# Combiner box for six solar strings

**Who needs it and why**
- Installers of small ground and roof arrays, who now run six pairs of cables to the inverter. They want one wall box that joins the strings and protects them.

**What it must do**
- Join six strings into one DC output at up to 500 V.
- Carry 10 A from each string all day at 40 °C in the shade.
- Protect each string at 15 A, the limit of the panels.
- Switch off both output poles under load with one movement.
- Divert lightning surges of 40 kA.
- Let an electrician change a blown fuse without touching live metal.

**Fits with**
- 4 mm PV plugs, one pair per string.
- Two output cables up to 35 mm², 8 to 12 mm over the sheath, and an earth cable with an M6 ring lug.
- 10 x 38 mm PV fuse links.
- The 3 mm double-bit key that installers carry.

**Limits**
- At most 310 mm wide, 320 mm high with its string connectors and 115 mm deep, without wall screws.
- At most 5 kg, so that one person can hold it to the wall.
- Outdoors on a wall: IP65 when shut. It must not feed a fire.
- The hinged door opens at least 110° and takes a 40 N push on its free edge at the end of its travel.
- The key needs at most 2 N·m.
- At most 0.1 Ω from the door to the earth terminal.

**Making and price**
- 4,000 a year, at a middle price.
- Made by a sheet-metal and panel-wiring shop. There is no money for large press tools or a mould as big as the box; small moulds are acceptable.

# The design

**What the currents ask for**

Six strings at 10 A give 60 A, but the fuses will pass 6 x 15 = 90 A, so I size the bars and the main links for 90 A, and each string's own wire for 15 A. Live metal stays live in daylight even with the switch off. Anything within reach of a finger beside the fuses therefore needs its own cover.

**Fitting it on the wall**

Twelve string connectors at a pitch of 29 mm, which leaves 10 mm between them, would need 338 mm in one row. The limit is 310 mm. I put them in two rows in the bottom, positives in front and negatives behind, with the output glands to their right.

Protection and switching are bought devices for 35 mm rail: six fuse holders, a two-pole breaker of 125 A and 500 V, and a 40 kA surge protector. Two rows of them would make a narrower box. But the connectors take 38 mm of the 320 mm height, which leaves 282 mm. Two rows, 80 and 90 mm tall, take 170 mm, and the wires need about 70 mm above and 85 mm below. That does not fit. One row is 106.8 + 53.4 + 35.6 mm, plus two 9 mm end stops: 213.8 mm on a rail of 214 mm. It fits a box 280 mm wide, but leaves no room for another device.

**The shell**

A moulded box would need the large tool that the brief rules out, so the shell is folded from DC01 steel, which also cannot burn. About 0.28 m² of 0.8 mm sheet weighs 1.75 kg. Sheet of 1.2 mm would add 0.9 kg and use up the whole 5 kg. Back and sides are one blank with eight bends. The top and bottom are shallow trays, TIG welded in. All of it is laser cut and folded with one inside radius, 1 mm, then powder coated with the earth points masked.

Rain must not stand against the seal. The front edge steps inward 20 mm, runs forward as a neck and turns outward as an 8 mm lip. The door's 19.5 mm edge covers this channel, and the lip presses into a foam frame in the door. The door face stands at 100 mm.

**Closing the door with one key**

The foam is 6 mm thick and squeezed to 3.6 mm. The lip's centre line is 932 mm long and about 7 mm of its width bears. At 12.5 kPa that is 932 x 7 x 0.0125 = 82 N. The hinges take half, and I allow 45 N at the lock. A sponge of 50 kPa would put about 160 N there and push the key past 2 N·m, so the foam must be soft.

Corner screws would seal evenly, but they are slow and do not suit the key. I use one quarter-turn lock. Its steel cam reaches 10 mm in behind the right-hand flange, and a 19° ramp draws the door in. With friction the key needs about 45 x tan 28° x 0.042 m = 1.0 N·m, plus the drag of the O-ring. Pulled at one point, thin sheet would dish and leave the foam slack at the corners, so a 1.5 mm plate welded inside the door carries the pull out to the foam.

The cam is cranked 6.4 mm toward the wall. This lets its hub and screw sit further forward, and the screw head clears the surge protector by 3 mm.

**Hinges and the stop**

Two 5 mm stainless pins lie inside the door's fold. The hinge leaves run along the whole side, because they also stop the door: at 121° three tongues of the door's leaf meet the body's leaf. Neither the paint edge nor the sealing lip is struck.

**Joining the positives**

A copper comb 1.5 mm thick joins the upper terminals of the fuse holders. Each tooth is 5 mm wide, 7.5 mm², and carries 15 A at 2 A/mm². The simple way out would be through one of the teeth, but 90 A there is 12 A/mm². Instead an M6 stud on the spine, over the fourth holder, takes the sum. At most 45 A then flows through 33 mm² of spine, 1.4 A/mm². The comb is laser cut, bent and tinned. A moulded polycarbonate cover shuts it in against the holders.

**Joining the negatives**

These meet in a brass bar, 10 x 18 x 78 mm, at the right of the rail. It is sawn and drilled, so it needs no tool. It has six string ways, a spare and a larger way for the 25 mm² link. Beside a string hole about 108 mm² is left, 0.8 A/mm² at 90 A. A moulded base holds it 14 mm off the earthed plate, and a hood snaps over it. Both are flame-retardant polyamide, in small moulds.

**Heat**

IP65 rules out open vents. I estimate losses of 30 W. The free steel is 0.18 m², and at 5.5 W/m²K the inside runs about 30 K warmer than the air.

**Mounting outside the box**

Devices fixed straight to the back would have to be mounted through the door opening. A 1.5 mm punched plate carries them instead, so the row is built on the bench. The rail overhangs the plate on the left, which makes the unit 234 mm wide. The opening is 240 mm. It goes in shifted 6 mm to the right, slides left behind the neck and drops onto four welded studs.

The order is:
1. Weld the shell and door, and coat them.
2. Fit connectors and glands.
3. Fit the devices, comb and cover to the plate. Bolt the door strap to the body, then the plate in.
4. Clamp the blue wires in the bar with its base held forward, then screw the base down and connect the rest.
5. Bond the foam, fit the lock, hang the door and clip its pins.
6. Bolt the strap to the door, and test polarity, insulation and earth.

Connectors, glands, rail devices, studs, key and fasteners are bought.

**Check against the brief**

- Size: met. 280 mm wide, 288 mm high over the connectors, 104.3 mm deep over the lock, against 310, 320 and 115 mm.
- Mass: met. 3.9 kg, and about 0.25 kg of wire, make 4.15 kg of the 5 kg allowed.
- Six strings at 500 V, fused at 15 A: met by the ratings of the devices, 500 V or more, and links of 15 A. The assembled insulation is to be tested.
- 10 A a string at 40 °C: to be tested, with no margin. In a hot box I expect the 15 A links to last at about 10 A each. Their derating at 70 °C, side by side, and the breaker's must first be worked out from the makers' data.
- Switching both poles: met, once the door is open. The breaker has one tied handle, and is rated 125 A at 500 V DC for a load of 60 A.
- Surge: met by rating, 40 kA.
- Fuse change: missed. The carrier tips out 45° with its link, and comb and bar are covered, but the open holder has a slot 14.4 mm wide with live clips in it, and a test finger is 12 mm thick. I must choose a holder that keeps the finger off its clips when open, and test it so; its width and terminals have to be checked against the full rail and the comb.
- Plugs, links and key: met, with 4 mm connectors, 10 x 38 holders and a 3 mm double-bit lock.
- Cables: met at their ends. The output glands take 7 to 13 mm, the breaker's clamps 50 mm², and the main earth stud is M6. The earth lug has to be crimped on inside, as its gland passes only 8 mm. The bends of the 35 mm² cables between glands and breaker aren't drawn yet, and have to be laid out past the blue wires before release.
- IP65: to be tested, with plugs mated and glands tight. The foam is squeezed 40% as drawn, and I expect about 30% at the corners.
- Fire: met for shell, bar base, hood and comb cover, which are steel and V0 plastics. The foam, the rubber seals and the nylon glands, locknuts and cover screws have no such class and are to be tested.
- Door angle: met, 121° as drawn; the stay must keep it past 110°.
- Push of 40 N on the open door: missed. It gives 40 x 0.27 = 11 N·m. Spread along the 210 mm neck, that bends 0.8 mm sheet to about 490 MPa, and DC01 yields near 200. Welded corners help, but I estimate yield from about 25 N, and less if the tongues bear unevenly. A steel stay between door and body must take the push instead, past 110° but before the tongues meet. Its pull on the thin sheet and its room in front of the wires have to be worked out, and a sample must settle it.
- Key torque: about 1 N·m before seal drag, and a tenth more with foam at 15 kPa; to be tested.
- Earth path: the 4 mm² strap adds 0.0175 x 0.135 / 4 = 0.6 mΩ. The joints are to be tested.
- Tooling: met, with folded sheet, small moulds, the longest for the 107 mm comb cover, a simple cutting die for the 259 mm foam frame, and a rail of standard section. Volume and price: not shown. The hours of welding and wiring for 4,000 a year, and the cost, have to be worked out.

Two more weaknesses remain. Nothing holds the door open in wind, and it can slam on hands at the fuses, so the stay must also latch. And to refit a blue wire, the electrician must switch off, then unplug the strings and draw the bar's base forward; that stays open, and the buyer is to be asked whether it will do.

The model below still has the old fuse holders, no stay and no layout of the output cables. I won't release it until all three are put right.

design.py (build123d, millimetres) builds the pieces and their assembly, and ends with product, the parts list, where each made piece names the folder of its shop programs. Its other words: bodies: what moves as one, the first standing still; joins: how the copies of a body hold; joints: a tree, each at 0 in the pose drawn; after: joints that move first; holds_by: the pair that keeps a setting, or hand, or load; stops: copies that meet at the end of a range; order: each copy with the way it comes from, and how far; show: about six seconds of the product at work; stands: false if it is held, hung or bolted down; mounted: what a wall, door or bench holds; beside: lies by the product; yearly: how many are made in a year; spec: the ratings, loads, sizes and flows of such a product; aside: pushed off its place meanwhile; tools: tool points with their payload; harnesses: wires and cables with their ends, holds and runs, cut to length. Part 1 of 2:

FILE: design.py
"""Six-string PV combiner box, 500 V DC, in a steel wall enclosure."""
from math import atan2, cos, degrees, radians, sin, tan

from build123d import *


# Places are (u, v, w): to the right of and above the middle of the box, and out from the wall.

# Enclosure
WIDTH, HEIGHT, DEPTH = 280, 250, 100
SHEET, BEND = 0.8, 1
BODY_DEPTH = 78
CHANNEL, LIP = 20, 8  # rain channel round the opening, and its sealing lip
OUTER = BEND + SHEET
PANEL_EDGE, SEAM, RELIEF = 6, 0.03, 1.95  # welded seams of the end panels
MITRE = [(PANEL_EDGE, PANEL_EDGE), (CHANNEL - OUTER, CHANNEL - OUTER), (CHANNEL - BEND, CHANNEL + SEAM), (CHANNEL + SEAM, CHANNEL + SEAM)]
DOOR_EDGE, DOOR_INSET = 19.5, 0.5
DOOR_WIDTH, DOOR_HEIGHT = WIDTH - 2 * DOOR_INSET, HEIGHT - 2 * DOOR_INSET
OPEN_WIDTH, OPEN_HEIGHT = WIDTH - 2 * CHANNEL, HEIGHT - 2 * CHANNEL
GASKET_WIDTH, GASKET_CORNERS = 11, (3, 12)
GASKET, SQUEEZE = 6, 2.4  # soft foam, 10 to 15 kPa at this squeeze; play and the door's give leave 30% at the corners
DOOR_W = DEPTH - SHEET
LIP_W = DOOR_W - GASKET + SQUEEZE
WALL_HOLE, WALL_PITCH = 9, (190, 200)
WALL_SCREW, WALL_SCREW_LENGTH = 6.3, 38  # the fitting kit
WALL_WASHER, WALL_SEAL, WALL_SEAL_SET = (6.8, 22, 1), 2, 1.6  # steel washer and its rubber face, free and squeezed

# Hinges
PIN, PIN_PLAY, CURL = 5, 0.3, 300  # the pins go in greased
HINGE_LENGTH, MID_KNUCKLE, END_PLAY = 45, 25, 0.6
BODY_LEAF, BODY_LEAF_BEND, LEAF_LEG = 1.5, 2.25, 10.5
DOOR_LEAF, LEAF_FOOT, LEAF_GAP, LEAF_NOTCH, CLIP_ROOM = 2, 4, 0.5, 4.7, 2.5
EYE = (PIN + PIN_PLAY) / 2
KNUCKLE = EYE + DOOR_LEAF
HINGE_U, HINGE_VS, HINGE_W = SHEET + KNUCKLE - DOOR_WIDTH / 2, (50, -50), 90
LEAF_REACH, LEAF_RISE, LEAF_STOP = -OPEN_WIDTH / 2 - SHEET - HINGE_U, DOOR_W - HINGE_W, HINGE_W - DEPTH + DOOR_EDGE
DOOR_LEAF_LENGTH, TONGUE_SPAN = DOOR_HEIGHT - 2 * SHEET - 0.2, 176  # the tongues bear well inside the ends of the body's leaf
PIN_LENGTH, PIN_CHAMFER = 50, 0.4
CLIP_GROOVE, GROOVE_WIDTH, CLIP, CLIP_PITCH = 4, 0.75, 0.7, HINGE_LENGTH + 1.2  # DIN 6799 clips

# Quarter-turn lock for a 3 mm double-bit key
LOCK_U, LOCK_THREAD, LOCK_FLATS, LOCK_PLAY = 85, 22, 19.9, 0.3
BEZEL, BEZEL_FACE, BEZEL_H, BEZEL_RIM = 28, 22, 3.5, 1
LOCK_LENGTH, LOCK_NUT = 17, (27, 5)  # the cam's screw stays 3 mm off the surge protector
LOCK_SEAL, LOCK_SEAL_SET = 1, 0.8
LOCK_PLATE, LOCK_PLATE_REACH, LOCK_PLATE_WIDTHS = 1.5, 32.5, (34, 80)
DRIVER, DRIVER_H, KEYWAY, KEYWAY_DEPTH, KEY_SLOT, KEY_PIN = 16, 10, 10, 7, 3.6, 3
STEM, STEM_FLOAT, SQUARE, CAM_SCREW, CAM_TAP = 12, 0.2, 8, 5, 11
RING_SEAT, RING_SEAT_H = 14.2, 2.1  # for an 11.5 x 1.5 O-ring
DRIVER_SEAT = BEZEL_H - DRIVER_H
CAM, CAM_WIDTH, CAM_REACH, CAM_HUB, CAM_SHOULDER = 4, 19, 45, 16.5, 60
CAM_KNEE, CAM_ANGLE, CAM_BEND, CAM_CORNER = 14, 20, 6, 5
RAMP_DROP, RAMP_ANGLE, RAMP_TURN = 3, 19, 20  # the cam's leading corner draws the door onto its gasket
LOCK_W = DEPTH + LOCK_SEAL_SET
STEM_END = -LOCK_LENGTH - STEM_FLOAT
SQUARE_END = STEM_END - CAM + 0.5
CAM_W = LOCK_W + STEM_END - CAM
CRANK = CAM_W + CAM - (BODY_DEPTH - SHEET)
RAMP = Pos(CAM_REACH - CAM_CORNER, CAM_WIDTH / 2 - CAM_CORNER, CAM - CRANK - RAMP_DROP) * Rot(0, 0, RAMP_TURN) * Pos(CAM_CORNER + 0.1, 0)
DRAFT, CAST_FILLET, MOULD_FILLET = 0.6, 0.3, 0.4

# Mounting plate, studs and rail
PLATE, PLATE_SIZE, PLATE_NOTCH = 1.5, (222, 170), (30, 10)
STUD, STUD_LENGTH, STUD_FLANGE, STUD_HOLE, STUD_PITCH = 6, 16, 1, 7, (192, 136)
SPARE_HOLE, SPARE_PITCH = 5, (184, 90)
FLANGE_NUT, NUT, LUG = 6, 5.2, 1
WASHER, WASHER_H = 12.2, 1.2  # conical contact washers, drawn pressed flat
THIN_NUT, EARTH_FLANGE = 3, 5  # spacers behind the plate and seats of the ring lugs
MAIN_FLANGE, MAIN_STUD_LENGTH = 8, 25  # the main earth lug lies 2.5 mm in front of the plate
SCREW, SCREW_HOLE, COLLAR = 4, 4.5, 1.5  # collars behind the plate give four turns of thread
PLATE_W = SHEET + STUD_FLANGE + THIN_NUT + PLATE
RAIL, RAIL_WIDTH, RAIL_TROUGH, RAIL_H, RAIL_BEND = 1, 35, 27, 7.5, 0.8  # EN 60715 TH 35-7.5
RAIL_LENGTH, RAIL_U, RAIL_V, RAIL_SCREWS = 214, -16, 6, 166
SLOT, SLOT_PITCH, SLOTS = (15, 5.3), 25, 8

# Rail devices to DIN 43880; their depths count from the front of the rail
STRINGS, MODULE, ROW_U = 6, 17.8, -114
FOOT, SHOULDER, NOSE, NOSE_H = 5.5, 44, 60, 45
MOUTH, MOUTH_H, MOUTH_Z, MOUTH_DEPTH, WELL, WELL_Z = 9, 6, 23, 14, 6.4, 38.5
HOLDER_H, HOLDER_SCREW = 80, 31
FUSE, FUSE_LENGTH, FUSE_CAP, FUSE_Z = 10.3, 38, 10, 49  # IEC 60269-6 size 10 x 38
CARRIER_PIVOT, CARRIER_SWING = (-20, 52), 45
POLE, BREAKER_H, POLE_OFFSET = 1.5 * MODULE, 81, -3
TUNNEL, TUNNEL_Z, TUNNEL_SCREW, TUNNEL_SCREW_LENGTH = 12, 18, 6, 8  # each breaker terminal is one clamp for 50 mm2
FERRULE, FERRULE_COLLAR, FERRULE_H = 7.5, (11, 16), 16  # twin ferrule: its square crimp, its collar and that one's height
MAIN_EXIT, SURGE_EXIT = 2.5, -4.6  # of the two wires, behind the collar's middle
LINK_PIN, LINK_PIN_LENGTH, LINK_SLEEVE, LINK_H = 3.6, 12, 7, 13
HANDLE_PIVOT, HANDLE_SWING = (-11, 58), 60
POLE_FLAG, POLE_FLAG_AT, SURGE_FLAG, SURGE_FLAG_V = (6, 2.5), (12.5, 3), (12, 4.5), 16
ARRESTER_H, ARRESTER_SCREW, CARTRIDGE_Z = 90, 35, 16
STOP_WIDTH, STOP_H, STOP_SCREWS, STOP_SCREW = 9, 45, (15.5, 7), 25

# Positive comb and its cover
COMB, COMB_SPINE, TOOTH, TOOTH_LENGTH, COMB_Z = 1.5, 26, 5, 13, 31  # 15 A in a tooth is 2 A/mm2, 45 A in the spine 1.4
FEED = (MODULE / 2, 17.5)  # the stud that takes the summed current off the spine, over the fourth holder
PALM, PALM_WIDTH, FEED_REACH = 3, 14, 15.5  # angled lug, 2.1 A/mm2 at 90 A
FEED_SLEEVE, FEED_H = 12, 21
COVER_WIDTH, COVER_Y, COVER_RIM, COVER_TOP = 36, 10.5, -1.3, 6.5
DOME, DOME_TOP, COVER_WELL, COVER_SCREWS = 16.5, 14.5, 6.6, 4 * MODULE
SMALL_SCREW, SMALL_HOLE = 3, 3.4

# Negative bar in its insulator
BAR_U, BAR_V = 101, 5
BAR_WIDTH, BAR_LENGTH, BAR_H, WAYS, WAY_PITCH = 10, 78, 18, 8, 8.8
WAY, WAY_Z = 4.5, 9
MAIN_WAY, MAIN_WAY_Z, MAIN_SCREW = 8.5, 7, 6  # for 25 mm2 in a ferrule without collar
BAR_SCREWS, BAR_TAP = 4 * WAY_PITCH, 5.5  # two screws from inside the base, 10 mm clear of the plate
WALL, BASE_H, EAR, BASE_SCREWS, HOOD_PLAY = 1.5, 14, 3, 92, 0.6
HOOD_SKIRT, HOOD_H, HOOD_HOLE = 9, 39, 7
BARB, BARB_WIDTH, BARB_H, BARB_Z, BARB_PITCH, BARB_PLAY = 0.7, 8, 4, 9, 36, 0.3

# Entries in the bottom
PV_U, PV_PITCH, PLUS_W, MINUS_W = -96, 29, 57, 23
PV_BODY, PV_THREAD, PV_TAIL, PV_NUT = 18.8, 12, 12, (17, 5)
MALE_LENGTH, MALE_BORE, FEMALE_SHOULDER, BARREL = 38, 23, 14.5, 22.5
MAIN_GLAND, EARTH_GLAND = (20, 24, 22, 13), (16, 19, 18, 8)  # thread x 1.5, spanner size, height, thickest cable
MAIN_GLAND_U, EARTH_GLAND_U, EARTH_GLAND_W = 86, 115, 40
MAIN_LOCKNUT, EARTH_LOCKNUT = (20, 26, 6), (16, 22, 5)
ENTRY_PLAY, GLAND_TAIL, GLAND_RIBS = 0.3, 8, 48
ENTRY_WASHER, ENTRY_SEAL = 1, 0.8  # rubber washers, free and squeezed

# String wires: service loops and free lengths
LOOP, LOOP_U, LOOP_V, LOOP_PITCH = 18, -78, -70, 25
PLUS_CUTS, MINUS_CUTS = [188, 193, 199, 206, 213, 220], [318, 293, 270, 249, 229, 210]

MIDDLE = MALE_LENGTH + HEIGHT / 2
PV_US = [PV_U + i * PV_PITCH for i in range(STRINGS)]
HOLDER_US = [ROW_U + (i + 0.5) * MODULE for i in range(STRINGS)]
COMB_U = ROW_U + STRINGS * MODULE / 2
BREAKER_U = ROW_U + STRINGS * MODULE + POLE
POLE_US = [BREAKER_U + POLE_OFFSET + s * POLE / 2 for s in (-1, 1)]
ARRESTER_U = BREAKER_U + POLE + MODULE
CARTRIDGE_US = [ARRESTER_U + s * MODULE / 2 for s in (-1, 1)]
STOP_US = [ROW_U - STOP_WIDTH / 2, ARRESTER_U + MODULE + STOP_WIDTH / 2]
WAY_VS = [(i - (WAYS - 1) / 2) * WAY_PITCH for i in range(WAYS)]
WAY_HOLES = [(v, WAY_Z, WAY) for v in WAY_VS[:-1]] + [(WAY_VS[-1], MAIN_WAY_Z, MAIN_WAY)]
WAY_LIFTS = [1.5] * STRINGS + [0]  # of each screw's head, when its tip bears on a ferrule; the spare way's screw is run home
COVER_FIXINGS = [(s * COVER_SCREWS / 2, COMB_SPINE / 2) for s in (-1, 1)]
STUDS = [(a * STUD_PITCH[0] / 2, b * STUD_PITCH[1] / 2) for a in (-1, 1) for b in (-1, 1)]
RAIL_FIXINGS = [(RAIL_U + s * RAIL_SCREWS / 2, RAIL_V) for s in (-1, 1)]
BAR_FIXINGS = [(BAR_U, BAR_V + s * BASE_SCREWS / 2) for s in (-1, 1)]
ENTRIES = [(u, w, PV_THREAD) for w in (PLUS_W, MINUS_W) for u in PV_US]
ENTRIES += [(MAIN_GLAND_U, w, MAIN_GLAND[0]) for w in (PLUS_W, MINUS_W)]
ENTRIES += [(EARTH_GLAND_U, EARTH_GLAND_W, EARTH_GLAND[0])]

# The door opens until its leaf's three tongues meet the body's leaf; both spread that load along the whole side
DOOR_SWING = round(90 + 2 * degrees(atan2(EYE, LEAF_STOP)), 1)

UP = (Align.CENTER, Align.CENTER, Align.MIN)
CUT = Mode.SUBTRACT


# ---------------------------------------------------------------- features

def block(length, width, z0, z1, at=((0, 0),), mode=Mode.ADD, taper=0, corner=0):
    """Rectangles, extruded from z0 to z1 in the part being built; a taper narrows them."""
    with BuildSketch(Plane((0, 0, z0), (1, 0, 0), (0, 0, z1 - z0))) as plan:
        RectangleRounded(length, width, corner) if corner else Rectangle(length, width)
    solid = extrude(plan.sketch, abs(z1 - z0), taper=taper, mode=Mode.PRIVATE)
    with Locations(*at):
        add(solid, mode=mode)


def disc(diameter, z0, z1, at=((0, 0),), mode=Mode.ADD, taper=0):
    """Round bosses or holes, likewise."""
    radius, height = diameter / 2, abs(z1 - z0)
    with Locations(*at), Locations(Plane((0, 0, z0), (1, 0, 0), (0, 0, z1 - z0))):
        if taper:
            Cone(radius, radius - height * tan(radians(taper)), height, align=UP, mode=mode)
        else:
            Cylinder(radius, height, align=UP, mode=mode)


def hexagon(flats, z0, z1):
    with BuildSketch(Plane.XY.offset(z0)) as plan:
        RegularPolygon(flats / 2, 6, major_radius=False)
    extrude(plan.sketch, z1 - z0)


def pair(x, y):
    """Two places, mirrored through the axis."""
    return [(x, y), (-x, -y)]


def mirrored(points):
    """The right half of a line, with its left half before it."""
    return [(-x, y) for x, y in points[::-1]] + points


def level(part, z):
    """The edges that lie at height z."""
    return part.edges().filter_by(Plane.XY).filter_by_position(Axis.Z, z - 0.01, z + 0.01)


def bent_section(plane, middle_line, thickness, radius):
    """Section of a bent strip."""
    with BuildSketch(plane) as section:
        with BuildLine():
            FilletPolyline(*middle_line, radius=radius + thickness / 2)
        trace(line_width=thickness)
    return section.sketch


def lock_section(play=0):
    """The lock's thread with its two flats."""
    with BuildSketch() as section:
        Circle((LOCK_THREAD + play) / 2)
        Rectangle(BEZEL, LOCK_FLATS + play, mode=Mode.INTERSECT)
    return section.sketch


# ---------------------------------------------------------------- enclosure

def tray(length, width, edge):
    """A sheet with four edges folded up."""
    corners = GridLocations(length, width, 2, 2)  # weld grooves, drawn without their dressed beads
    with BuildPart() as room:
        block(length - 2 * SHEET, width - 2 * SHEET, SHEET, edge)
        fillet(level(room, SHEET), BEND)
    with BuildPart() as folded:
        block(length, width, 0, edge)
        fillet(level(folded, 0), OUTER)
        add(room.part, mode=CUT)
        block(2 * (SHEET + SEAM), 2 * (SHEET + SEAM), 0, edge, corners, CUT)
        block(2 * RELIEF, 2 * RELIEF, 0, 1.15, corners, CUT)
    return folded.part


def channel(start):
    """Middle line of shoulder, neck and lip, as (inset from the outside, w)."""
    shoulder, neck, lip = BODY_DEPTH - SHEET / 2, CHANNEL - SHEET / 2, LIP_W - SHEET / 2
    return [(start, shoulder), (neck, shoulder), (neck, lip), (CHANNEL - LIP, lip)]


def make_body():
    """Back and both sides in one; the rain channel is mitred to the end panels."""
    side = [(WIDTH / 2 - inset, w) for inset, w in [(SHEET / 2, SHEET / 2), *channel(SHEET / 2)]]
    with BuildPart() as body:
        extrude(bent_section(Plane.XZ, mirrored(side), SHEET, BEND), HEIGHT / 2 - PANEL_EDGE, both=True)
        with BuildSketch(Plane.XY.offset(BODY_DEPTH / 2)):
            Polygon(*mirrored([(WIDTH / 2 - inset, HEIGHT / 2 - end) for inset, end in MITRE[::-1]]), align=None)
            mirror(about=Plane.XZ)
        extrude(amount=LIP_W, dir=(0, 0, 1), mode=CUT)
        disc(WALL_HOLE, 0, SHEET, GridLocations(*WALL_PITCH, 2, 2), CUT)
    return body.part


def make_top_panel():
    pan = tray(WIDTH, BODY_DEPTH, PANEL_EDGE)
    with BuildPart() as panel:
        line = [(-w, inset) for inset, w in channel(PANEL_EDGE)]
        extrude(bent_section(Plane.YZ, line, SHEET, BEND), WIDTH / 2, both=True)
        with BuildSketch(Plane.XZ):
            Polygon(*mirrored([(WIDTH / 2 - end, inset) for inset, end in MITRE]), align=None)
        extrude(amount=LIP_W, mode=Mode.INTERSECT)
        with Locations((0, -BODY_DEPTH / 2)):
            add(pan)
    return panel.part


def make_bottom_panel():
    with BuildPart() as panel:
        add(make_top_panel())
        for u, w, size in ENTRIES:
            disc(size + ENTRY_PLAY, 0, SHEET, [(u, -w)], CUT)
    return panel.part


def make_door():
    with BuildPart() as door:
        add(tray(DOOR_WIDTH, DOOR_HEIGHT, DOOR_EDGE))
        with BuildSketch(Pos(LOCK_U, 0)):
            add(lock_section(LOCK_PLAY))
        extrude(amount=SHEET, mode=CUT)
    return door.part


def make_gasket():
    # Die-cut from sheet instead of foamed in place
    length, width = OPEN_WIDTH + LIP, OPEN_HEIGHT + LIP
    with BuildPart() as gasket:
        block(length + GASKET_WIDTH, width + GASKET_WIDTH, 0, GASKET, corner=GASKET_CORNERS[1])
        block(length - GASKET_WIDTH, width - GASKET_WIDTH, 0, GASKET, corner=GASKET_CORNERS[0], mode=CUT)
    return gasket.part


def knuckles(thickness, length, start):
    """A curl at each hinge, which leaves its leaf at the angle start and runs clockwise."""
    with BuildPart() as curls:
        with BuildSketch(Plane.XZ.rotated((0, 0, start - CURL))):
            with Locations(*[(EYE + thickness / 2, v) for v in HINGE_VS]):
                Rectangle(thickness, length)
        revolve(axis=Axis.Z, revolution_arc=CURL)
    return curls.part


def make_body_leaf():
    """An angle along the channel's neck, clear of the sealing lip, that carries both middle knuckles."""
    x, y = LEAF_REACH - BODY_LEAF / 2, -EYE - BODY_LEAF / 2
    line = [(KNUCKLE + LEAF_GAP, y), (x, y), (x, LEAF_LEG)]
    with BuildPart() as leaf:
        extrude(bent_section(Plane.XY, line, BODY_LEAF, BODY_LEAF_BEND), OPEN_HEIGHT / 2, both=True)
        with Locations(*[(0, y, v) for v in HINGE_VS]):
            Box(KNUCKLE + LEAF_GAP, BODY_LEAF, MID_KNUCKLE, align=(Align.MIN, Align.CENTER, Align.CENTER))
        add(knuckles(BODY_LEAF, MID_KNUCKLE, 270))
    return leaf.part


def make_door_leaf():
    """An angle in the fold of the door, with the outer knuckles and three tongues that stop the door."""
    x, y = DOOR_LEAF / 2 - KNUCKLE, DOOR_LEAF / 2 - LEAF_RISE
    onward = (Align.CENTER, Align.MIN, Align.CENTER)
    with BuildPart() as leaf:
        extrude(bent_section(Plane.XY, [(x, LEAF_STOP), (x, y), (LEAF_FOOT, y)], DOOR_LEAF, BEND), DOOR_LEAF_LENGTH / 2, both=True)
        with Locations(*[(0, -LEAF_RISE, s * DOOR_LEAF_LENGTH / 2) for s in (-1, 1)]):
            Box(3 * KNUCKLE, 2 * DOOR_LEAF, 2 * DOOR_LEAF, align=onward, mode=CUT)
            with Locations((0, LEAF_RISE + LEAF_STOP)):
                Box(3 * KNUCKLE, 2 * DOOR_LEAF, DOOR_LEAF_LENGTH - TONGUE_SPAN, mode=CUT)
        with Locations(*[(0, -LEAF_NOTCH, v) for v in HINGE_VS]):
            Box(3 * KNUCKLE, DOOR_EDGE, HINGE_LENGTH + 2 * CLIP_ROOM, align=onward, mode=CUT)
            with Locations((x, 0)):
                Box(DOOR_LEAF, LEAF_NOTCH, HINGE_LENGTH, align=onward)
        add(knuckles(DOOR_LEAF, HINGE_LENGTH, 180))
        with Locations(*[(0, 0, v) for v in HINGE_VS]):
            Box(3 * KNUCKLE, 2 * LEAF_NOTCH, MID_KNUCKLE + END_PLAY, mode=CUT)
    return leaf.part


def make_hinge_pin():
    with BuildPart() as pin:
        Cylinder(PIN / 2, PIN_LENGTH)
        chamfer(pin.edges().filter_by(GeomType.CIRCLE), PIN_CHAMFER)
        with Locations((0, 0, CLIP_PITCH / 2), (0, 0, -CLIP_PITCH / 2)):
            Cylinder(PIN / 2, GROOVE_WIDTH, mode=CUT)
            Cylinder(CLIP_GROOVE / 2, GROOVE_WIDTH)
    return pin.part


# ---------------------------------------------------------------- lock

def make_lock_housing():
    end = -LOCK_LENGTH
    with BuildPart() as housing:
        with BuildSketch(Plane.XZ):
            Polygon((0, 0), (BEZEL / 2, 0), (BEZEL / 2, BEZEL_RIM), (BEZEL_FACE / 2, BEZEL_H), (0, BEZEL_H), align=None)
        revolve(axis=Axis.Z)
        extrude(lock_section(), end)
        disc(LOCK_FLATS, end, end - CAM, taper=1)  # the stop rim passes through the nut's thread
        fillet(level(housing, 0).sort_by(SortBy.LENGTH)[:-1], CAST_FILLET)
        # The ends of what stays of the rim stop the cam's shoulders after a quarter turn
        with BuildSketch(Plane.XY.offset(end)):
            sweep = [radians(a) for a in (CAM_SHOULDER, -45, -90 - CAM_SHOULDER)]
            Polygon((0, 0), *[(BEZEL * cos(a), BEZEL * sin(a)) for a in sweep[::-1]], align=None)
            Circle(CAM_HUB / 2 + 0.5)
        extrude(amount=-CAM, mode=CUT)
        disc(DRIVER + LOCK_PLAY + 0.4, BEZEL_H, DRIVER_SEAT, mode=CUT, taper=1)
        disc(RING_SEAT, DRIVER_SEAT, DRIVER_SEAT - RING_SEAT_H, mode=CUT, taper=2)
        fillet(level(housing, DRIVER_SEAT - RING_SEAT_H).sort_by(SortBy.LENGTH)[-1], CAST_FILLET)
        disc(STEM, end, DRIVER_SEAT, mode=CUT)
    return housing.part


def make_lock_driver():
    floor = BEZEL_H - KEYWAY_DEPTH
    with BuildPart() as driver:
        disc(DRIVER, DRIVER_SEAT, BEZEL_H, taper=DRAFT)
        chamfer(level(driver, BEZEL_H), 0.4)
        disc(STEM - LOCK_PLAY, DRIVER_SEAT, STEM_END, taper=DRAFT)
        block(SQUARE - LOCK_PLAY, SQUARE - LOCK_PLAY, SQUARE_END, STEM_END, corner=1)
        disc(KEYWAY, BEZEL_H, floor, mode=CUT, taper=2)
        block(BEZEL, KEY_SLOT, BEZEL_H, floor, mode=CUT, taper=2)
        disc(KEY_PIN, floor, BEZEL_H - 1.5, taper=1)
        fillet(level(driver, BEZEL_H - 1.5), 1)
        fillet(level(driver, floor).filter_by_position(Axis.X, 1 - DRIVER / 2, DRIVER / 2 - 1), CAST_FILLET)
        disc(CAM_SCREW, SQUARE_END, SQUARE_END + CAM_TAP, mode=CUT)
    return driver.part


def cam_outline(reach):
    root = CAM_WIDTH / 2 / tan(radians(CAM_SHOULDER))
    with BuildSketch() as outline:
        Polygon((0, 0), (reach, 0), (reach, CAM_WIDTH / 2), (root, CAM_WIDTH / 2), align=None)
        mirror(about=Plane.XZ)
        fillet(outline.vertices().group_by(Axis.X)[-1], CAM_CORNER)
        Circle(CAM_HUB / 2)
        RectangleRounded(SQUARE, SQUARE, 0.5, mode=CUT)
    return outline.sketch


def make_cam():
    heel, face = CAM_KNEE + CRANK / tan(radians(CAM_ANGLE)), CAM - CRANK
    line = [(-CAM_WIDTH, CAM / 2), (CAM_KNEE, CAM / 2), (heel, face - CAM / 2), (CAM_REACH, face - CAM / 2)]
    with BuildPart() as cam:
        extrude(bent_section(Plane.XZ, line, CAM, CAM_BEND), CAM_WIDTH, both=True)
        extrude(cam_outline(CAM_REACH), 2 * CRANK, both=True, mode=Mode.INTERSECT)
        with BuildSketch(RAMP * Rot(90, 0, 0)):
            Polygon((0, 0), (0, RAMP_DROP), (-RAMP_DROP / tan(radians(RAMP_ANGLE)), RAMP_DROP), align=None)
        extrude(amount=CAM_WIDTH, both=True, mode=CUT)
    return cam.part


def make_lock_plate():
    """Carries the cam's pull from the lock out to the gasket, so that the door does not dish."""
    narrow, wide = (width / 2 for width in LOCK_PLATE_WIDTHS)
    with BuildPart() as plate:
        with BuildSketch() as outline:
            Polygon((-narrow, -narrow), (LOCK_PLATE_REACH, -wide), (LOCK_PLATE_REACH, wide), (-narrow, narrow), align=None)
            fillet(outline.vertices(), 6)
            add(lock_section(2 * LOCK_PLAY), mode=CUT)
        extrude(amount=LOCK_PLATE)
    return plate.part


def make_key():
    """DIN 43668 double-bit key; z = 0 is its tip"""
    with BuildPart() as key:
        disc(KEYWAY - 1, 0, 34)
        block(DRIVER - 1, KEY_SLOT - 1, 0, KEYWAY_DEPTH)
        disc(KEY_PIN + 0.5, 0, KEYWAY_DEPTH, mode=CUT)
        with BuildSketch(Plane.XZ), Locations((0, 42)):
            SlotOverall(40, 22)
            SlotOverall(30, 12, mode=CUT)
        extrude(amount=2, both=True)
    return key.part


def make_lock_seal():
    with BuildPart() as seal:
        disc(BEZEL, 0, LOCK_SEAL)
        extrude(lock_section(), LOCK_SEAL, mode=CUT)
    return seal.part


# ---------------------------------------------------------------- plate, rail and bars

def make_plate():
    with BuildPart() as plate:
        block(*PLATE_SIZE, -PLATE, 0)
        block(2 * PLATE_NOTCH[0], 2 * PLATE_NOTCH[1], -PLATE, 0, GridLocations(*PLATE_SIZE, 2, 2), CUT)
        disc(STUD_HOLE, -PLATE, 0, STUDS, CUT)
        disc(SPARE_HOLE, -PLATE, 0, GridLocations(*SPARE_PITCH, 2, 2), CUT)
        disc(SCREW + PLATE, -PLATE - COLLAR, 0, RAIL_FIXINGS + BAR_FIXINGS)
        disc(SCREW, -PLATE - COLLAR, 0, RAIL_FIXINGS + BAR_FIXINGS, CUT)
    return plate.part


def make_rail():
    web, low, high = (RAIL_TROUGH - RAIL) / 2, RAIL / 2, RAIL_H - RAIL / 2
    line = [(-RAIL_WIDTH / 2, high), (-web, high), (-web, low), (web, low), (web, high), (RAIL_WIDTH / 2, high)]
    with BuildPart() as rail:
        extrude(bent_section(Plane.YZ, line, RAIL, RAIL_BEND), RAIL_LENGTH / 2, both=True)
        with BuildSketch():
            with GridLocations(SLOT_PITCH, 0, SLOTS, 1):
                SlotOverall(*SLOT)
        extrude(amount=RAIL, mode=CUT)
    return rail.part


def make_comb():
    """The spine lies on z = 0 and reaches back toward the wall; the teeth point down into the fuse holders."""
    line = [(COMB / 2, -TOOTH_LENGTH - COMB), (COMB / 2, COMB / 2), (COMB_SPINE, COMB / 2)]
    with BuildPart() as comb:
        extrude(bent_section(Plane.YZ, line, COMB, COMB), ((STRINGS - 1) * MODULE + TOOTH) / 2, both=True)
        block(MODULE - TOOTH, 5 * COMB, -2 * TOOTH_LENGTH, COMB, GridLocations(MODULE, 0, STRINGS - 1, 1), CUT)
        disc(STUD, 0, COMB, [FEED], CUT)
        disc(SMALL_SCREW, 0, COMB, COVER_FIXINGS, CUT)
    return comb.part


def cover_form(inset):
    """The outside of the comb's cover, or the room one wall further in."""
    top, dome = COVER_TOP - inset, DOME_TOP - inset
    with BuildPart() as form:
        block(STRINGS * MODULE - 2 * inset, COVER_WIDTH - 2 * inset, COVER_RIM, top, [(0, COVER_Y)], taper=1, corner=2.5 - inset)
        disc(DOME - 2 * inset, top, dome, [FEED], taper=1)
        disc(COVER_WELL + 2 * inset, top, COMB + WALL - inset, COVER_FIXINGS, CUT, taper=1)
        fillet(level(form, top) + level(form, dome) + level(form, COMB + WALL - inset), MOULD_FILLET)
    return form.part


def make_comb_cover():
    """Shuts the comb and its feed stud in against the tops of the holders."""
    with BuildPart() as cover:
        add(cover_form(0))
        add(cover_form(WALL), mode=CUT)
        disc(FEED_SLEEVE + 0.5, COMB, COVER_TOP, [(FEED[0], FEED[1] - FEED_REACH)], CUT)
        disc(SMALL_HOLE, COMB, COVER_TOP, COVER_FIXINGS, CUT)
    return cover.part


def make_negative_bar():
    with BuildPart() as bar:
        block(BAR_WIDTH, BAR_LENGTH, 0, BAR_H)
        with BuildSketch(Plane.YZ):
            for v, z, size in WAY_HOLES:
                with Locations((v, z)):
                    Circle(size / 2)
        extrude(amount=BAR_WIDTH, both=True, mode=CUT)
        disc(SCREW, WAY_Z, BAR_H, [(0, v) for v in WAY_VS[:-1]], CUT)
        disc(MAIN_SCREW, MAIN_WAY_Z, BAR_H, [(0, WAY_VS[-1])], CUT)
        disc(SMALL_SCREW, 0, BAR_TAP, pair(0, BAR_SCREWS / 2), CUT)
    return bar.part


def barb_windows():
    with BuildSketch(Plane.YZ) as windows:
        with GridLocations(BARB_PITCH, 0, 2, 1):
            Trapezoid(BARB_WIDTH + 2, BARB_Z, 87, align=(Align.CENTER, Align.MIN))
    return windows.sketch


def make_bar_base():
    """A hollow pedestal that holds the bar 14 mm off the earthed plate."""
    with BuildPart() as base:
        block(BAR_WIDTH + 1, BAR_LENGTH + 0.8, 0, BASE_H, taper=DRAFT, corner=1)
        block(BAR_WIDTH, BASE_SCREWS + BAR_WIDTH, 0, EAR, corner=3)
        block(BAR_WIDTH - 2 * WALL, BAR_LENGTH - 2 * WALL, 0, BASE_H - WALL, mode=CUT, taper=DRAFT, corner=1)
        fillet(level(base, BASE_H - WALL), MOULD_FILLET)
        disc(SCREW_HOLE, 0, EAR, pair(0, BASE_SCREWS / 2), CUT)
        disc(SMALL_HOLE, BASE_H - WALL, BASE_H, pair(0, BAR_SCREWS / 2), CUT)
        for y in (-BARB_PITCH / 2, BARB_PITCH / 2):
            with BuildSketch(Plane.XZ.offset(y)):
                with Locations((BAR_WIDTH / 2, BARB_Z)):
                    Polygon((0, 0), (BARB + HOOD_PLAY, 0), (BARB + HOOD_PLAY, 1.2), (0, BARB_H), align=None)
                mirror(about=Plane.YZ)
            extrude(amount=BARB_WIDTH / 2, both=True)
        extrude(barb_windows(), BAR_WIDTH, both=True, mode=CUT)
    return base.part


def make_bar_hood():
    """A finger guard that snaps over the base; z = 0 is the bar's underside."""
    width, length = BAR_WIDTH + 2 * HOOD_PLAY, BAR_LENGTH + 2 * HOOD_PLAY
    top = HOOD_H - HOOD_SKIRT
    with BuildPart() as hood:
        block(width + 2 * WALL, length + 2 * WALL, -HOOD_SKIRT, top, taper=DRAFT, corner=WALL)
        block(width, length, -HOOD_SKIRT, top - WALL, mode=CUT, taper=DRAFT, corner=0.75)
        fillet(level(hood, top - WALL), MOULD_FILLET)
        disc(HOOD_HOLE, top - WALL, top, [(0, v) for v in WAY_VS], CUT)
        with BuildSketch(Plane.YZ):  # wire entries; the spare way stays covered
            for v, z, size in WAY_HOLES[:STRINGS] + WAY_HOLES[-1:]:
                with Locations((v, z)):
                    Circle(size / 2 + 1)
        extrude(amount=width, mode=CUT)
        sill = BARB_Z - BASE_H
        block(2 * width, BARB_WIDTH + 1, sill, sill + BARB_H + BARB_PLAY, pair(0, BARB_PITCH / 2), CUT)
    return hood.part


# ---------------------------------------------------------------- bought rail devices

def device_case(width, height, screws, nose=NOSE, seat=WELL_Z, tip=COMB_Z + COMB):
    """A modular case with a well for each screw; the sprung latch of its DIN foot is drawn as a fixed hook"""
    top = seat + SHOULDER - WELL_Z
    with BuildPart() as case:
        block(width, height, -FOOT, top)
        chamfer(level(case, top).filter_by(Axis.X), 1.5)
        if nose:
            block(width, NOSE_H, SHOULDER, nose)
        chamfer(case.faces().filter_by(Axis.X).edges(), 0.3)
        block(width, RAIL_WIDTH - 3, -FOOT, 0, mode=CUT)
        block(width, RAIL_WIDTH + 0.2, -RAIL - 0.2, 0, mode=CUT)
        disc(WELL, seat, top, screws, CUT)
        disc(SCREW, tip, seat, screws, CUT)
    return case.part


def mouth(z, height, at):
    """Openings of screw clamps; the cages that rise and pinch the conductors are left out"""
    block(MOUTH, 2 * MOUTH_DEPTH, z - height / 2, z + height / 2, at, CUT)


def make_fuse_contact():
    """Box terminal, strap and clip of one end of a holder"""
    cage = [(0, (HOLDER_H - MOUTH_DEPTH) / 2 - 1)]
    clip = [(0, (FUSE_LENGTH - FUSE_CAP) / 2)]
    with BuildPart() as contact:
        block(MOUTH + 2, MOUTH_DEPTH - 2, MOUTH_Z - MOUTH_H / 2 - 1, COMB_Z, cage)
        mouth(MOUTH_Z, MOUTH_H, [(0, HOLDER_H / 2)])
        block(MOUTH, 20, COMB_Z - 1, COMB_Z, [(0, 22)])
        block(FUSE + 1.6, 8, COMB_Z - 1, FUSE_Z + 4, clip)
        block(FUSE - 0.06, 8, COMB_Z, FUSE_Z + 4, clip, CUT)
    return contact.part


def make_fuse_holder():
    ends = pair(0, HOLDER_H / 2)
    with BuildPart() as holder:
        add(device_case(MODULE, HOLDER_H, pair(0, HOLDER_SCREW), NOSE - 2))
        block(MODULE - 3.4, FUSE_LENGTH + 2, COMB_Z, NOSE, mode=CUT)
        block(MODULE - 3.4, 6, SHOULDER - 3, NOSE, [(0, CARRIER_PIVOT[0])], CUT)
        mouth(MOUTH_Z, MOUTH_H, ends)
        block(TOOTH + 2, 2 * MOUTH_DEPTH, COMB_Z, COMB_Z + COMB + 1, ends, CUT)
        with PolarLocations(0, 2):
            add(make_fuse_contact(), mode=CUT)
        with Locations((0, *CARRIER_PIVOT)):
            Cylinder(1.3, MODULE, rotation=(0, 90, 0), mode=CUT)
    return holder.part


def make_fuse_carrier():
    width = MODULE - 4
    with BuildPart() as carrier:
        block(MODULE - 0.8, NOSE_H, NOSE - 2, NOSE)
        block(MODULE - 0.8, 2.5, NOSE, NOSE + 3, [(0, 7)])  # finger grip
        block(MODULE, 0.8, NOSE - 0.5, NOSE, [(0, -15)], CUT)
        block(width, 14, FUSE_Z - 7, NOSE - 2)
        block(width, 3, FUSE_Z - 7, NOSE - 2, [(0, -FUSE_LENGTH / 2 - 1.5)])
        block(5, 0.8, FUSE_Z + FUSE / 2 - 0.5, NOSE - 2, [(0, FUSE_LENGTH / 2 + 0.5)])
        with Locations((0, *CARRIER_PIVOT)):
            Cylinder(1.2, MODULE - 0.8, rotation=(0, 90, 0))
        with Locations((0, 0, FUSE_Z)):
            Cylinder(FUSE / 2 + 0.15, FUSE_LENGTH, rotation=(90, 0, 0), mode=CUT)
    return carrier.part


def make_fuse_link():
    with BuildPart() as link:
        Cylinder(FUSE / 2 - 0.2, FUSE_LENGTH)
        disc(FUSE, FUSE_LENGTH / 2 - FUSE_CAP, FUSE_LENGTH / 2)
        mirror(about=Plane.XY)
    return link.part


def make_breaker():
    poles = [u - BREAKER_U for u in POLE_US]
    screws = [(x, s * HOLDER_SCREW) for x in poles for s in (-1, 1)]
    with BuildPart() as breaker:
        add(device_case(2 * POLE, BREAKER_H, screws))
        block(TUNNEL, 2 * MOUTH_DEPTH, TUNNEL_Z, TUNNEL_Z + TUNNEL, [(x, s * BREAKER_H / 2) for x in poles for s in (-1, 1)], CUT)
        disc(TUNNEL_SCREW, TUNNEL_Z, SHOULDER, screws, CUT)
        disc(TUNNEL_SCREW + 4, SHOULDER, SHOULDER + 0.5, screws)
        disc(TUNNEL_SCREW + 2.4, TUNNEL_Z + TUNNEL + 3, NOSE, screws, CUT)
        block(*POLE_FLAG, NOSE - 1, NOSE, [Pos(x, 0) * Pos(POLE_FLAG_AT) for x in poles], CUT)
        with Locations(*[(x - 2 * POLE_OFFSET, *HANDLE_PIVOT) for x in poles]):
            Cylinder(7.1, 11.4, rotation=(0, 90, 0), mode=CUT)
    return breaker.part


def make_breaker_handle():
    """Two toggles and their tie bar, about the pivot."""
    with BuildPart() as handle:
        with GridLocations(POLE, 0, 2, 1):
            Cylinder(7, 11, rotation=(0, 90, 0))
            Box(11, 4, 12, align=UP)
        block(47, 7, 9.5, 15.5)
        fillet(level(handle, 15.5), 1.5)
    return handle.part


def make_arrester():
    terminals = [(-MODULE / 2, 1), (MODULE / 2, 1), (MODULE / 2, -1)]
    with BuildPart() as base:
        add(device_case(2 * MODULE, ARRESTER_H, [(x, s * ARRESTER_SCREW) for x, s in terminals], nose=0))
        disc(10, SHOULDER - 0.5, SHOULDER, [(x, s * ARRESTER_SCREW) for x, s in terminals], CUT)
        mouths = [(x, s * ARRESTER_H / 2) for x, s in terminals]
        block(7, 16, SHOULDER - 0.5, SHOULDER, mouths, CUT)
        block(1.5, 5, -FOOT, SHOULDER, [(0, ARRESTER_H / 2)], CUT)  # creepage slot between the poles
        mouth(MOUTH_Z, LINK_PIN, mouths)
        block(2 * MODULE, NOSE_H, CARTRIDGE_Z, SHOULDER, mode=CUT)
    return base.part


def make_cartridge():
    with BuildPart() as cartridge:
        block(MODULE - 0.2, NOSE_H, CARTRIDGE_Z, NOSE)
        chamfer(level(cartridge, NOSE), 0.5)
        block(*SURGE_FLAG, NOSE - 1, NOSE, [(0, SURGE_FLAG_V)], CUT)
        block(MODULE, 0.5, NOSE - 0.3, NOSE, [(0, 12)], CUT)
    return cartridge.part


def make_flag(length, width):
    with BuildPart() as flag:
        block(length, width, NOSE - 1, NOSE - 0.4)
    return flag.part


def make_end_stop():
    with BuildPart() as stop:
        add(device_case(STOP_WIDTH, STOP_H, [(0, v) for v in STOP_SCREWS], nose=0, seat=STOP_SCREW - 1.5, tip=0))
        block(STOP_WIDTH - 1, 3, -RAIL - 1, -RAIL, pair(0, RAIL_WIDTH / 2))  # the upper screw bears on a lip and draws these jaws up
        block(STOP_WIDTH, 1.5, STOP_SCREW + 4, SHOULDER, [(0, v) for v in (1, -3, -6, -9)], CUT)
    return stop.part


# ---------------------------------------------------------------- bought connectors and glands

def pv_body(length):
    """Body and M12 panel thread of a 4 mm PV connector."""
    with BuildPart() as body:
        disc(PV_BODY, ENTRY_SEAL, length)
        disc(PV_THREAD, -PV_TAIL, ENTRY_SEAL)
        block(2.6, 8, 5, 11, GridLocations(12.6, 16, 2, 2), CUT)
    return body.part


def make_pv_male():
    tip = MALE_LENGTH
    with BuildPart() as male:
        add(pv_body(tip))
        block(PV_BODY, 10, tip - 26, tip, pair(0, 10.2), CUT)
        block(PV_BODY - 1, 10.4, tip - 7, tip)
        block(2, PV_BODY, tip - 7, tip, pair(PV_BODY / 2 + 0.5, 0), CUT)
        disc(12, ENTRY_SEAL, tip)
        with BuildSketch(Plane.XZ):  # windows for the plug's barbs
            with Locations((5.3, tip)):
                Polygon((0, -11.5), (5, -14), (5, -7), (0, -7), align=None)
            mirror(about=Plane.YZ)
        extrude(amount=PV_BODY, both=True, mode=CUT)
        block(2.2, 4.6, tip - 8, tip, pair(6.8, 0), CUT)
        block(2.4, 6, tip - 25, tip - 13.5, GridLocations(12.4, 11, 2, 2), CUT)
        disc(9.7, tip - 5, tip, mode=CUT)
        disc(8.1, tip - MALE_BORE, tip, mode=CUT)
        add(make_pv_pin(), mode=CUT)
    return male.part


def make_pv_female():
    z = FEMALE_SHOULDER
    with BuildPart() as female:
        add(pv_body(z))
        disc(9.2, z, z + 4.5)
        disc(9.2, z + 1.5, z + 3, mode=CUT)
        disc(8, z, z + BARREL)
        chamfer(level(female, z + BARREL), 0.4)
        with BuildSketch(Plane.XZ):  # latch arms
            with Locations((6.2, z)):
                Polygon((0, 0), (1.5, 0), (1.5, 7.2), (2.5, 7.2), (1, 11), (0, 11), align=None)
            mirror(about=Plane.YZ)
        extrude(amount=2, both=True)
        disc(6, -PV_TAIL, z + BARREL - 1, mode=CUT)
        disc(4.6, z, z + BARREL, mode=CUT)
    return female.part


def make_pv_pin():
    with BuildPart() as pin:
        disc(6, -PV_TAIL, MALE_LENGTH - MALE_BORE)
        disc(4, 0, MALE_LENGTH - 13.5)
        disc(7, 2, 5)  # retaining lances
    return pin.part


def make_gland_body(thread, flats, height, cable):
    with BuildPart() as body:
        hexagon(flats, ENTRY_SEAL, 5)
        disc(thread, -GLAND_TAIL, height - 7)
        disc(cable + 0.8, -GLAND_TAIL, height, mode=CUT)
        disc(thread - 3, 7, height, mode=CUT)
    return body.part


def make_gland_sleeve(thread, flats, height, cable):
    with BuildPart() as sleeve:
        disc(thread - 3, 7, height - 2)
        disc(cable, 7, height, mode=CUT)
    return sleeve.part


def make_gland_cap(thread, flats, height, cable):
    dome, waist = flats / 5, 0.65 * height
    with BuildPart() as cap:
        disc(flats - 0.4, 7, height)
        fillet(level(cap, height), dome)
        block(0.6, 0.6, waist, height - dome - 0.2, PolarLocations(flats / 2 - 0.2, GLAND_RIBS), CUT)
        hexagon(flats, 7, waist)
        disc(thread, 7, height - 7, mode=CUT)
        disc(thread - 3, 7, height - 2, mode=CUT)
        disc(cable + 0.4, 7, height, mode=CUT)
    return cap.part


# ---------------------------------------------------------------- standard parts

def make_ring(bore, outside, height):
    with BuildPart() as ring:
        disc(outside, 0, height)
        disc(bore, 0, height, mode=CUT)
    return ring.part


def make_o_ring(bore, cord):
    with BuildPart() as ring:
        Torus((bore + cord) / 2, cord / 2)
    return ring.part


def make_nut(thread, flats, height, flange=0):
    with BuildPart() as nut:
        hexagon(flats, 0, height)
        if flange:
            disc(flange, 0, 1.2)
        disc(thread, 0, height, mode=CUT)
    return nut.part


def make_pan_screw(length, head=8, shank=SCREW, height=3.1):
    with BuildPart() as screw:
        disc(head, 0, height)
        fillet(level(screw, height), head / 5)
        disc(shank, -length, 0)
        block(0.55 * head, 1, height / 3, height, [Rot(0, 0, 0), Rot(0, 0, 90)], CUT)
    return screw.part


def make_set_screw(size, length):
    with BuildPart() as screw:
        disc(size, -length, 0)
        with BuildSketch():
            RegularPolygon(size / 4, 6, major_radius=False)
        extrude(amount=-3.5, mode=CUT)
    return screw.part


def make_cam_screw():
    with BuildPart() as screw:
        disc(9.5, 0, 2.75)
        fillet(level(screw, 2.75), 1.7)
        disc(11.8, 0, 1)
        with BuildSketch(Plane.XY.offset(0.5)):
            RegularPolygon(1.5, 6, major_radius=False)
        extrude(amount=3, mode=CUT)
        disc(CAM_SCREW, -10, 0)
    return screw.part


def make_stud(flange, height, length=STUD_LENGTH):
    with BuildPart() as stud:
        disc(flange, 0, height)
        disc(STUD, 0, length)
        chamfer(level(stud, length), 0.6)
    return stud.part


def make_feed_lug():
    """Tubular lug, angled 90 degrees, with its shrunk sleeve; the origin is under its hole."""
    line = [(0, PALM / 2), (-FEED_REACH, PALM / 2), (-FEED_REACH, FEED_H / 2)]
    with BuildPart() as lug:
        extrude(bent_section(Plane.YZ, line, PALM, BEND), FEED_SLEEVE / 2 - 0.5, both=True)
        block(PALM_WIDTH, PALM_WIDTH + 2, 0, PALM, corner=3)
        disc(FEED_SLEEVE, PALM + 0.2, FEED_H, [(0, -FEED_REACH)])
        disc(STUD + 0.4, 0, PALM, mode=CUT)
    return lug.part


def make_twin_ferrule():
    with BuildPart() as ferrule:
        block(FERRULE, FERRULE, 0.5 - MOUTH_DEPTH, 0.5, corner=1)
        block(*FERRULE_COLLAR, 0.5, FERRULE_H, corner=5)
        chamfer(level(ferrule, 0.5).filter_by(lambda edge: (edge @ 0.5).length > 0.7 * FERRULE), 1.5)
    return ferrule.part


def make_pin_lug():
    with BuildPart() as lug:
        disc(LINK_PIN, -LINK_PIN_LENGTH, 0.5)
        disc(LINK_SLEEVE - 2, 0.5, LINK_H)
        disc(LINK_SLEEVE, LINK_H / 2, LINK_H)
    return lug.part


def make_clip():
    with BuildPart() as clip:
        add(make_ring(CLIP_GROOVE, 9, CLIP))
        block(9, 3.3, 0, CLIP, [(-4.5, 0)], CUT)
    return clip.part


# ---------------------------------------------------------------- places

def point(u, v, w):
    return [u, -w, MIDDLE + v]


def facing(u, v, w):
    """A piece's z points out from the wall."""
    return Pos(*point(u, v, w)) * Rot(90, 0, 0)


def inward(u, v, w):
    """A piece's z points to the wall."""
    return Pos(*point(u, v, w)) * Rot(-90, 0, 0)


def on_rail(u, v=0, z=0):
    return facing(u, RAIL_V + v, PLATE_W + RAIL_H + z)


def below(u, w, z=0):
    """A piece's z points down from the bottom of the box."""
    return Pos(*point(u, -HEIGHT / 2 - z, w)) * Rot(180, 0, 0)


UPRIGHT = Rot(-90, 0, 0)
PLUS = [below(u, PLUS_W) for u in PV_US]
MINUS = [below(u, MINUS_W) for u in PV_US]
OUTLETS = [below(MAIN_GLAND_U, w) for w in (PLUS_W, MINUS_W)]
EARTH_INLET = below(EARTH_GLAND_U, EARTH_GLAND_W)
HINGE = Pos(*point(HINGE_U, 0, HINGE_W))
LOCK = facing(LOCK_U, 0, LOCK_W)
BAR = facing(BAR_U, BAR_V, PLATE_W + BASE_H)
COMB_PLACE = on_rail(COMB_U, HOLDER_H / 2 + COMB, COMB_Z + COMB) * UPRIGHT

FEED_SEAT = COMB_PLACE * Pos(*FEED, COMB)
MAIN_EARTH = facing(64, -96, SHEET)  # its second nut is for the installer's earth lug
BODY_EARTH = Pos(*point(SHEET - WIDTH / 2, -45, 62)) * Rot(0, 90, 0)  # below the holders, where a socket goes on
DOOR_EARTH = inward(-80, -75, DOOR_W)
LUG_SEATS = {"Main earth stud-1": MAIN_EARTH * Pos(0, 0, MAIN_FLANGE),
             "Earth stud-1": BODY_EARTH * Pos(0, 0, EARTH_FLANGE), "Earth stud-2": DOOR_EARTH * Pos(0, 0, EARTH_FLANGE)}
LUG_WASHERS = [seat * Pos(0, 0, LUG) for seat in LUG_SEATS.values()]
LUG_WASHERS += [LUG_WASHERS[0] * Pos(0, 0, WASHER_H + NUT), FEED_SEAT * Pos(0, 0, PALM)]
WALL_FIXINGS = [facing(0, 0, SHEET) * place for place in GridLocations(*WALL_PITCH, 2, 2)]
INSIDE = Pos(0, 0, -SHEET) * Rot(180, 0, 0)
FERRULES = [on_rail(u, BREAKER_H / 2, TUNNEL_Z + FERRULE / 2) * UPRIGHT for u in POLE_US]
LINK_LUGS = [on_rail(u, ARRESTER_H / 2, MOUTH_Z) * UPRIGHT for u in CARTRIDGE_US]

if __name__ == "__main__":
    hinge_pin, clip = make_hinge_pin(), make_clip()
    wall_seal, wall_screw = make_ring(WALL_SCREW, WALL_WASHER[1], WALL_SEAL), make_pan_screw(WALL_SCREW_LENGTH, 12, WALL_SCREW, 5.2)
    stud, earth_stud = make_stud(7.5, STUD_FLANGE), make_stud(13, EARTH_FLANGE)
    thin_nut, flange_nut = make_nut(STUD, 10, THIN_NUT), make_nut(STUD, 10, FLANGE_NUT, 14.2)
    rail_screw, bar_screw, terminal_screw = make_pan_screw(6), make_pan_screw(10), make_pan_screw(6, head=6)
    holder, carrier, contact, link = make_fuse_holder(), make_fuse_carrier(), make_fuse_contact(), make_fuse_link()
    cartridge, end_stop, stop_screw = make_cartridge(), make_end_stop(), make_pan_screw(STOP_SCREW, head=6)
    male, female, pv_pin = make_pv_male(), make_pv_female(), make_pv_pin()
    pv_socket, pv_ring = make_ring(4, 6, PV_TAIL + FEMALE_SHOULDER + BARREL - 1), make_ring(8, 9.8, 1.5)
    pv_seal, pv_nut = make_ring(PV_THREAD, 18, ENTRY_WASHER), make_nut(PV_THREAD, *PV_NUT)
    cover_screw, fixing_screw = (make_pan_screw(length, 5.6, SMALL_SCREW, 2.4) for length in (4, 6))
    tunnel_screw = make_pan_screw(TUNNEL_SCREW_LENGTH, shank=TUNNEL_SCREW)
    tunnel_screws = [(u, s * HOLDER_SCREW, TUNNEL_Z + gap + TUNNEL_SCREW_LENGTH) for u in POLE_US for s, gap in ((1, FERRULE), (-1, TUNNEL))]
    assembly = Compound(children=[
        facing(0, 0, 0) * make_body(),  # Body-1
        Pos(*point(0, HEIGHT / 2, 0)) * Rot(0, 180, 0) * make_top_panel(),  # Top panel-1
        Pos(*point(0, -HEIGHT / 2, 0)) * make_bottom_panel(),  # Bottom panel-1
        *[p * wall_seal for p in WALL_FIXINGS],  # Wall seal
        *[p * Pos(0, 0, WALL_SEAL_SET) * make_ring(*WALL_WASHER) for p in WALL_FIXINGS],  # Wall washer
        *[p * Pos(0, 0, WALL_SEAL_SET + WALL_WASHER[2]) * wall_screw for p in WALL_FIXINGS],  # Wall screw
        inward(0, 0, DEPTH) * make_door(),  # Door-1
        inward(0, 0, DOOR_W) * make_gasket(),  # Door gasket-1
        HINGE * Pos(0, 0, END_PLAY / 2) * make_body_leaf(),  # Body hinge leaf-1
        HINGE * make_door_leaf(),  # Door hinge leaf-1
        *[HINGE * Pos(0, 0, v) * hinge_pin for v in HINGE_VS],  # Hinge pin
        *[HINGE * Pos(0, 0, v + (s * CLIP_PITCH - CLIP) / 2) * Rot(0, 0, 90) * clip for v in HINGE_VS for s in (1, -1)],  # Hinge clip
        inward(LOCK_U, 0, DOOR_W) * make_lock_plate(),  # Lock plate-1
        LOCK * make_lock_housing(),  # Lock housing-1
        LOCK * make_lock_driver(),  # Lock driver-1
        LOCK * Pos(0, 0, DRIVER_SEAT - RING_SEAT_H / 2) * make_o_ring(11.5, 1.5),  # Driver seal-1
        facing(LOCK_U, 0, DEPTH) * make_lock_seal(),  # Lock seal-1
        inward(LOCK_U, 0, DOOR_W - LOCK_PLATE) * make_nut(LOCK_THREAD, *LOCK_NUT),  # Lock nut-1
        facing(LOCK_U, 0, CAM_W) * make_cam(),  # Cam-1
        inward(LOCK_U, 0, CAM_W) * make_cam_screw(),  # Cam screw-1
        Pos(WIDTH / 2 + 25, -55, (KEYWAY - 1) / 2) * UPRIGHT * make_key(),  # Door key-1
        *[facing(u, v, SHEET) * stud for u, v in STUDS],  # Plate stud
        *[facing(u, v, SHEET + STUD_FLANGE) * thin_nut for u, v in STUDS],  # Spacer nut
        *[facing(u, v, PLATE_W) * flange_nut for u, v in STUDS],  # Plate nut
        MAIN_EARTH * make_stud(13, MAIN_FLANGE, MAIN_STUD_LENGTH),  # Main earth stud-1
        *[e * earth_stud for e in (BODY_EARTH, DOOR_EARTH)],  # Earth stud
        *[p * make_ring(STUD + 0.2, WASHER, WASHER_H) for p in LUG_WASHERS],  # Lug washer
        *[p * Pos(0, 0, WASHER_H) * make_nut(STUD, 10, NUT) for p in LUG_WASHERS],  # Lug nut
        facing(0, 0, PLATE_W) * make_plate(),  # Mounting plate-1
        facing(RAIL_U, RAIL_V, PLATE_W) * make_rail(),  # DIN rail-1
        *[facing(u, v, PLATE_W + RAIL) * rail_screw for u, v in RAIL_FIXINGS],  # Rail screw
        *[on_rail(u) * end_stop for u in STOP_US],  # End stop
        *[on_rail(u, v, STOP_SCREW) * stop_screw for u in STOP_US for v in STOP_SCREWS],  # End stop screw
        *[on_rail(u) * holder for u in HOLDER_US],  # Fuse holder
        *[on_rail(u) * carrier for u in HOLDER_US],  # Fuse carrier
        *[on_rail(u) * Rot(0, 0, a) * contact for u in HOLDER_US for a in (0, 180)],  # Holder contact
        *[on_rail(u, s * HOLDER_SCREW, WELL_Z) * terminal_screw for u in HOLDER_US for s in (1, -1)],  # Holder screw
        *[on_rail(u, 0, FUSE_Z) * Rot(90, 0, 0) * link for u in HOLDER_US],  # Fuse link
        COMB_PLACE * make_comb(),  # Comb busbar-1
        COMB_PLACE * Pos(FEED) * make_stud(STUD, COMB, 12),  # Feed stud-1
        FEED_SEAT * make_feed_lug(),  # Feed lug-1
        COMB_PLACE * make_comb_cover(),  # Comb cover-1
        *[COMB_PLACE * Pos(x, y, COMB + WALL) * cover_screw for x, y in COVER_FIXINGS],  # Cover screw
        on_rail(BREAKER_U) * make_breaker(),  # Breaker-1
        on_rail(BREAKER_U - POLE_OFFSET, *HANDLE_PIVOT) * Rot(HANDLE_SWING / 2, 0, 0) * make_breaker_handle(),  # Breaker handle-1
        *[on_rail(u) * Pos(POLE_FLAG_AT) * make_flag(*POLE_FLAG) for u in POLE_US],  # Breaker flag
        *[on_rail(*place) * tunnel_screw for place in tunnel_screws],  # Breaker screw
        on_rail(ARRESTER_U) * make_arrester(),  # Surge protector-1
        *[on_rail(u) * cartridge for u in CARTRIDGE_US],  # Surge cartridge
        *[on_rail(u, SURGE_FLAG_V) * make_flag(*SURGE_FLAG) for u in CARTRIDGE_US],  # Surge flag
        *[on_rail(CARTRIDGE_US[i], s * ARRESTER_SCREW, WELL_Z) * terminal_screw for i, s in ((0, 1), (1, 1), (1, -1))],  # Surge screw
        *[place * make_twin_ferrule() for place in FERRULES],  # Twin ferrule
        *[place * make_pin_lug() for place in LINK_LUGS],  # Link lug
        facing(BAR_U, BAR_V, PLATE_W) * make_bar_base(),  # Bar base-1
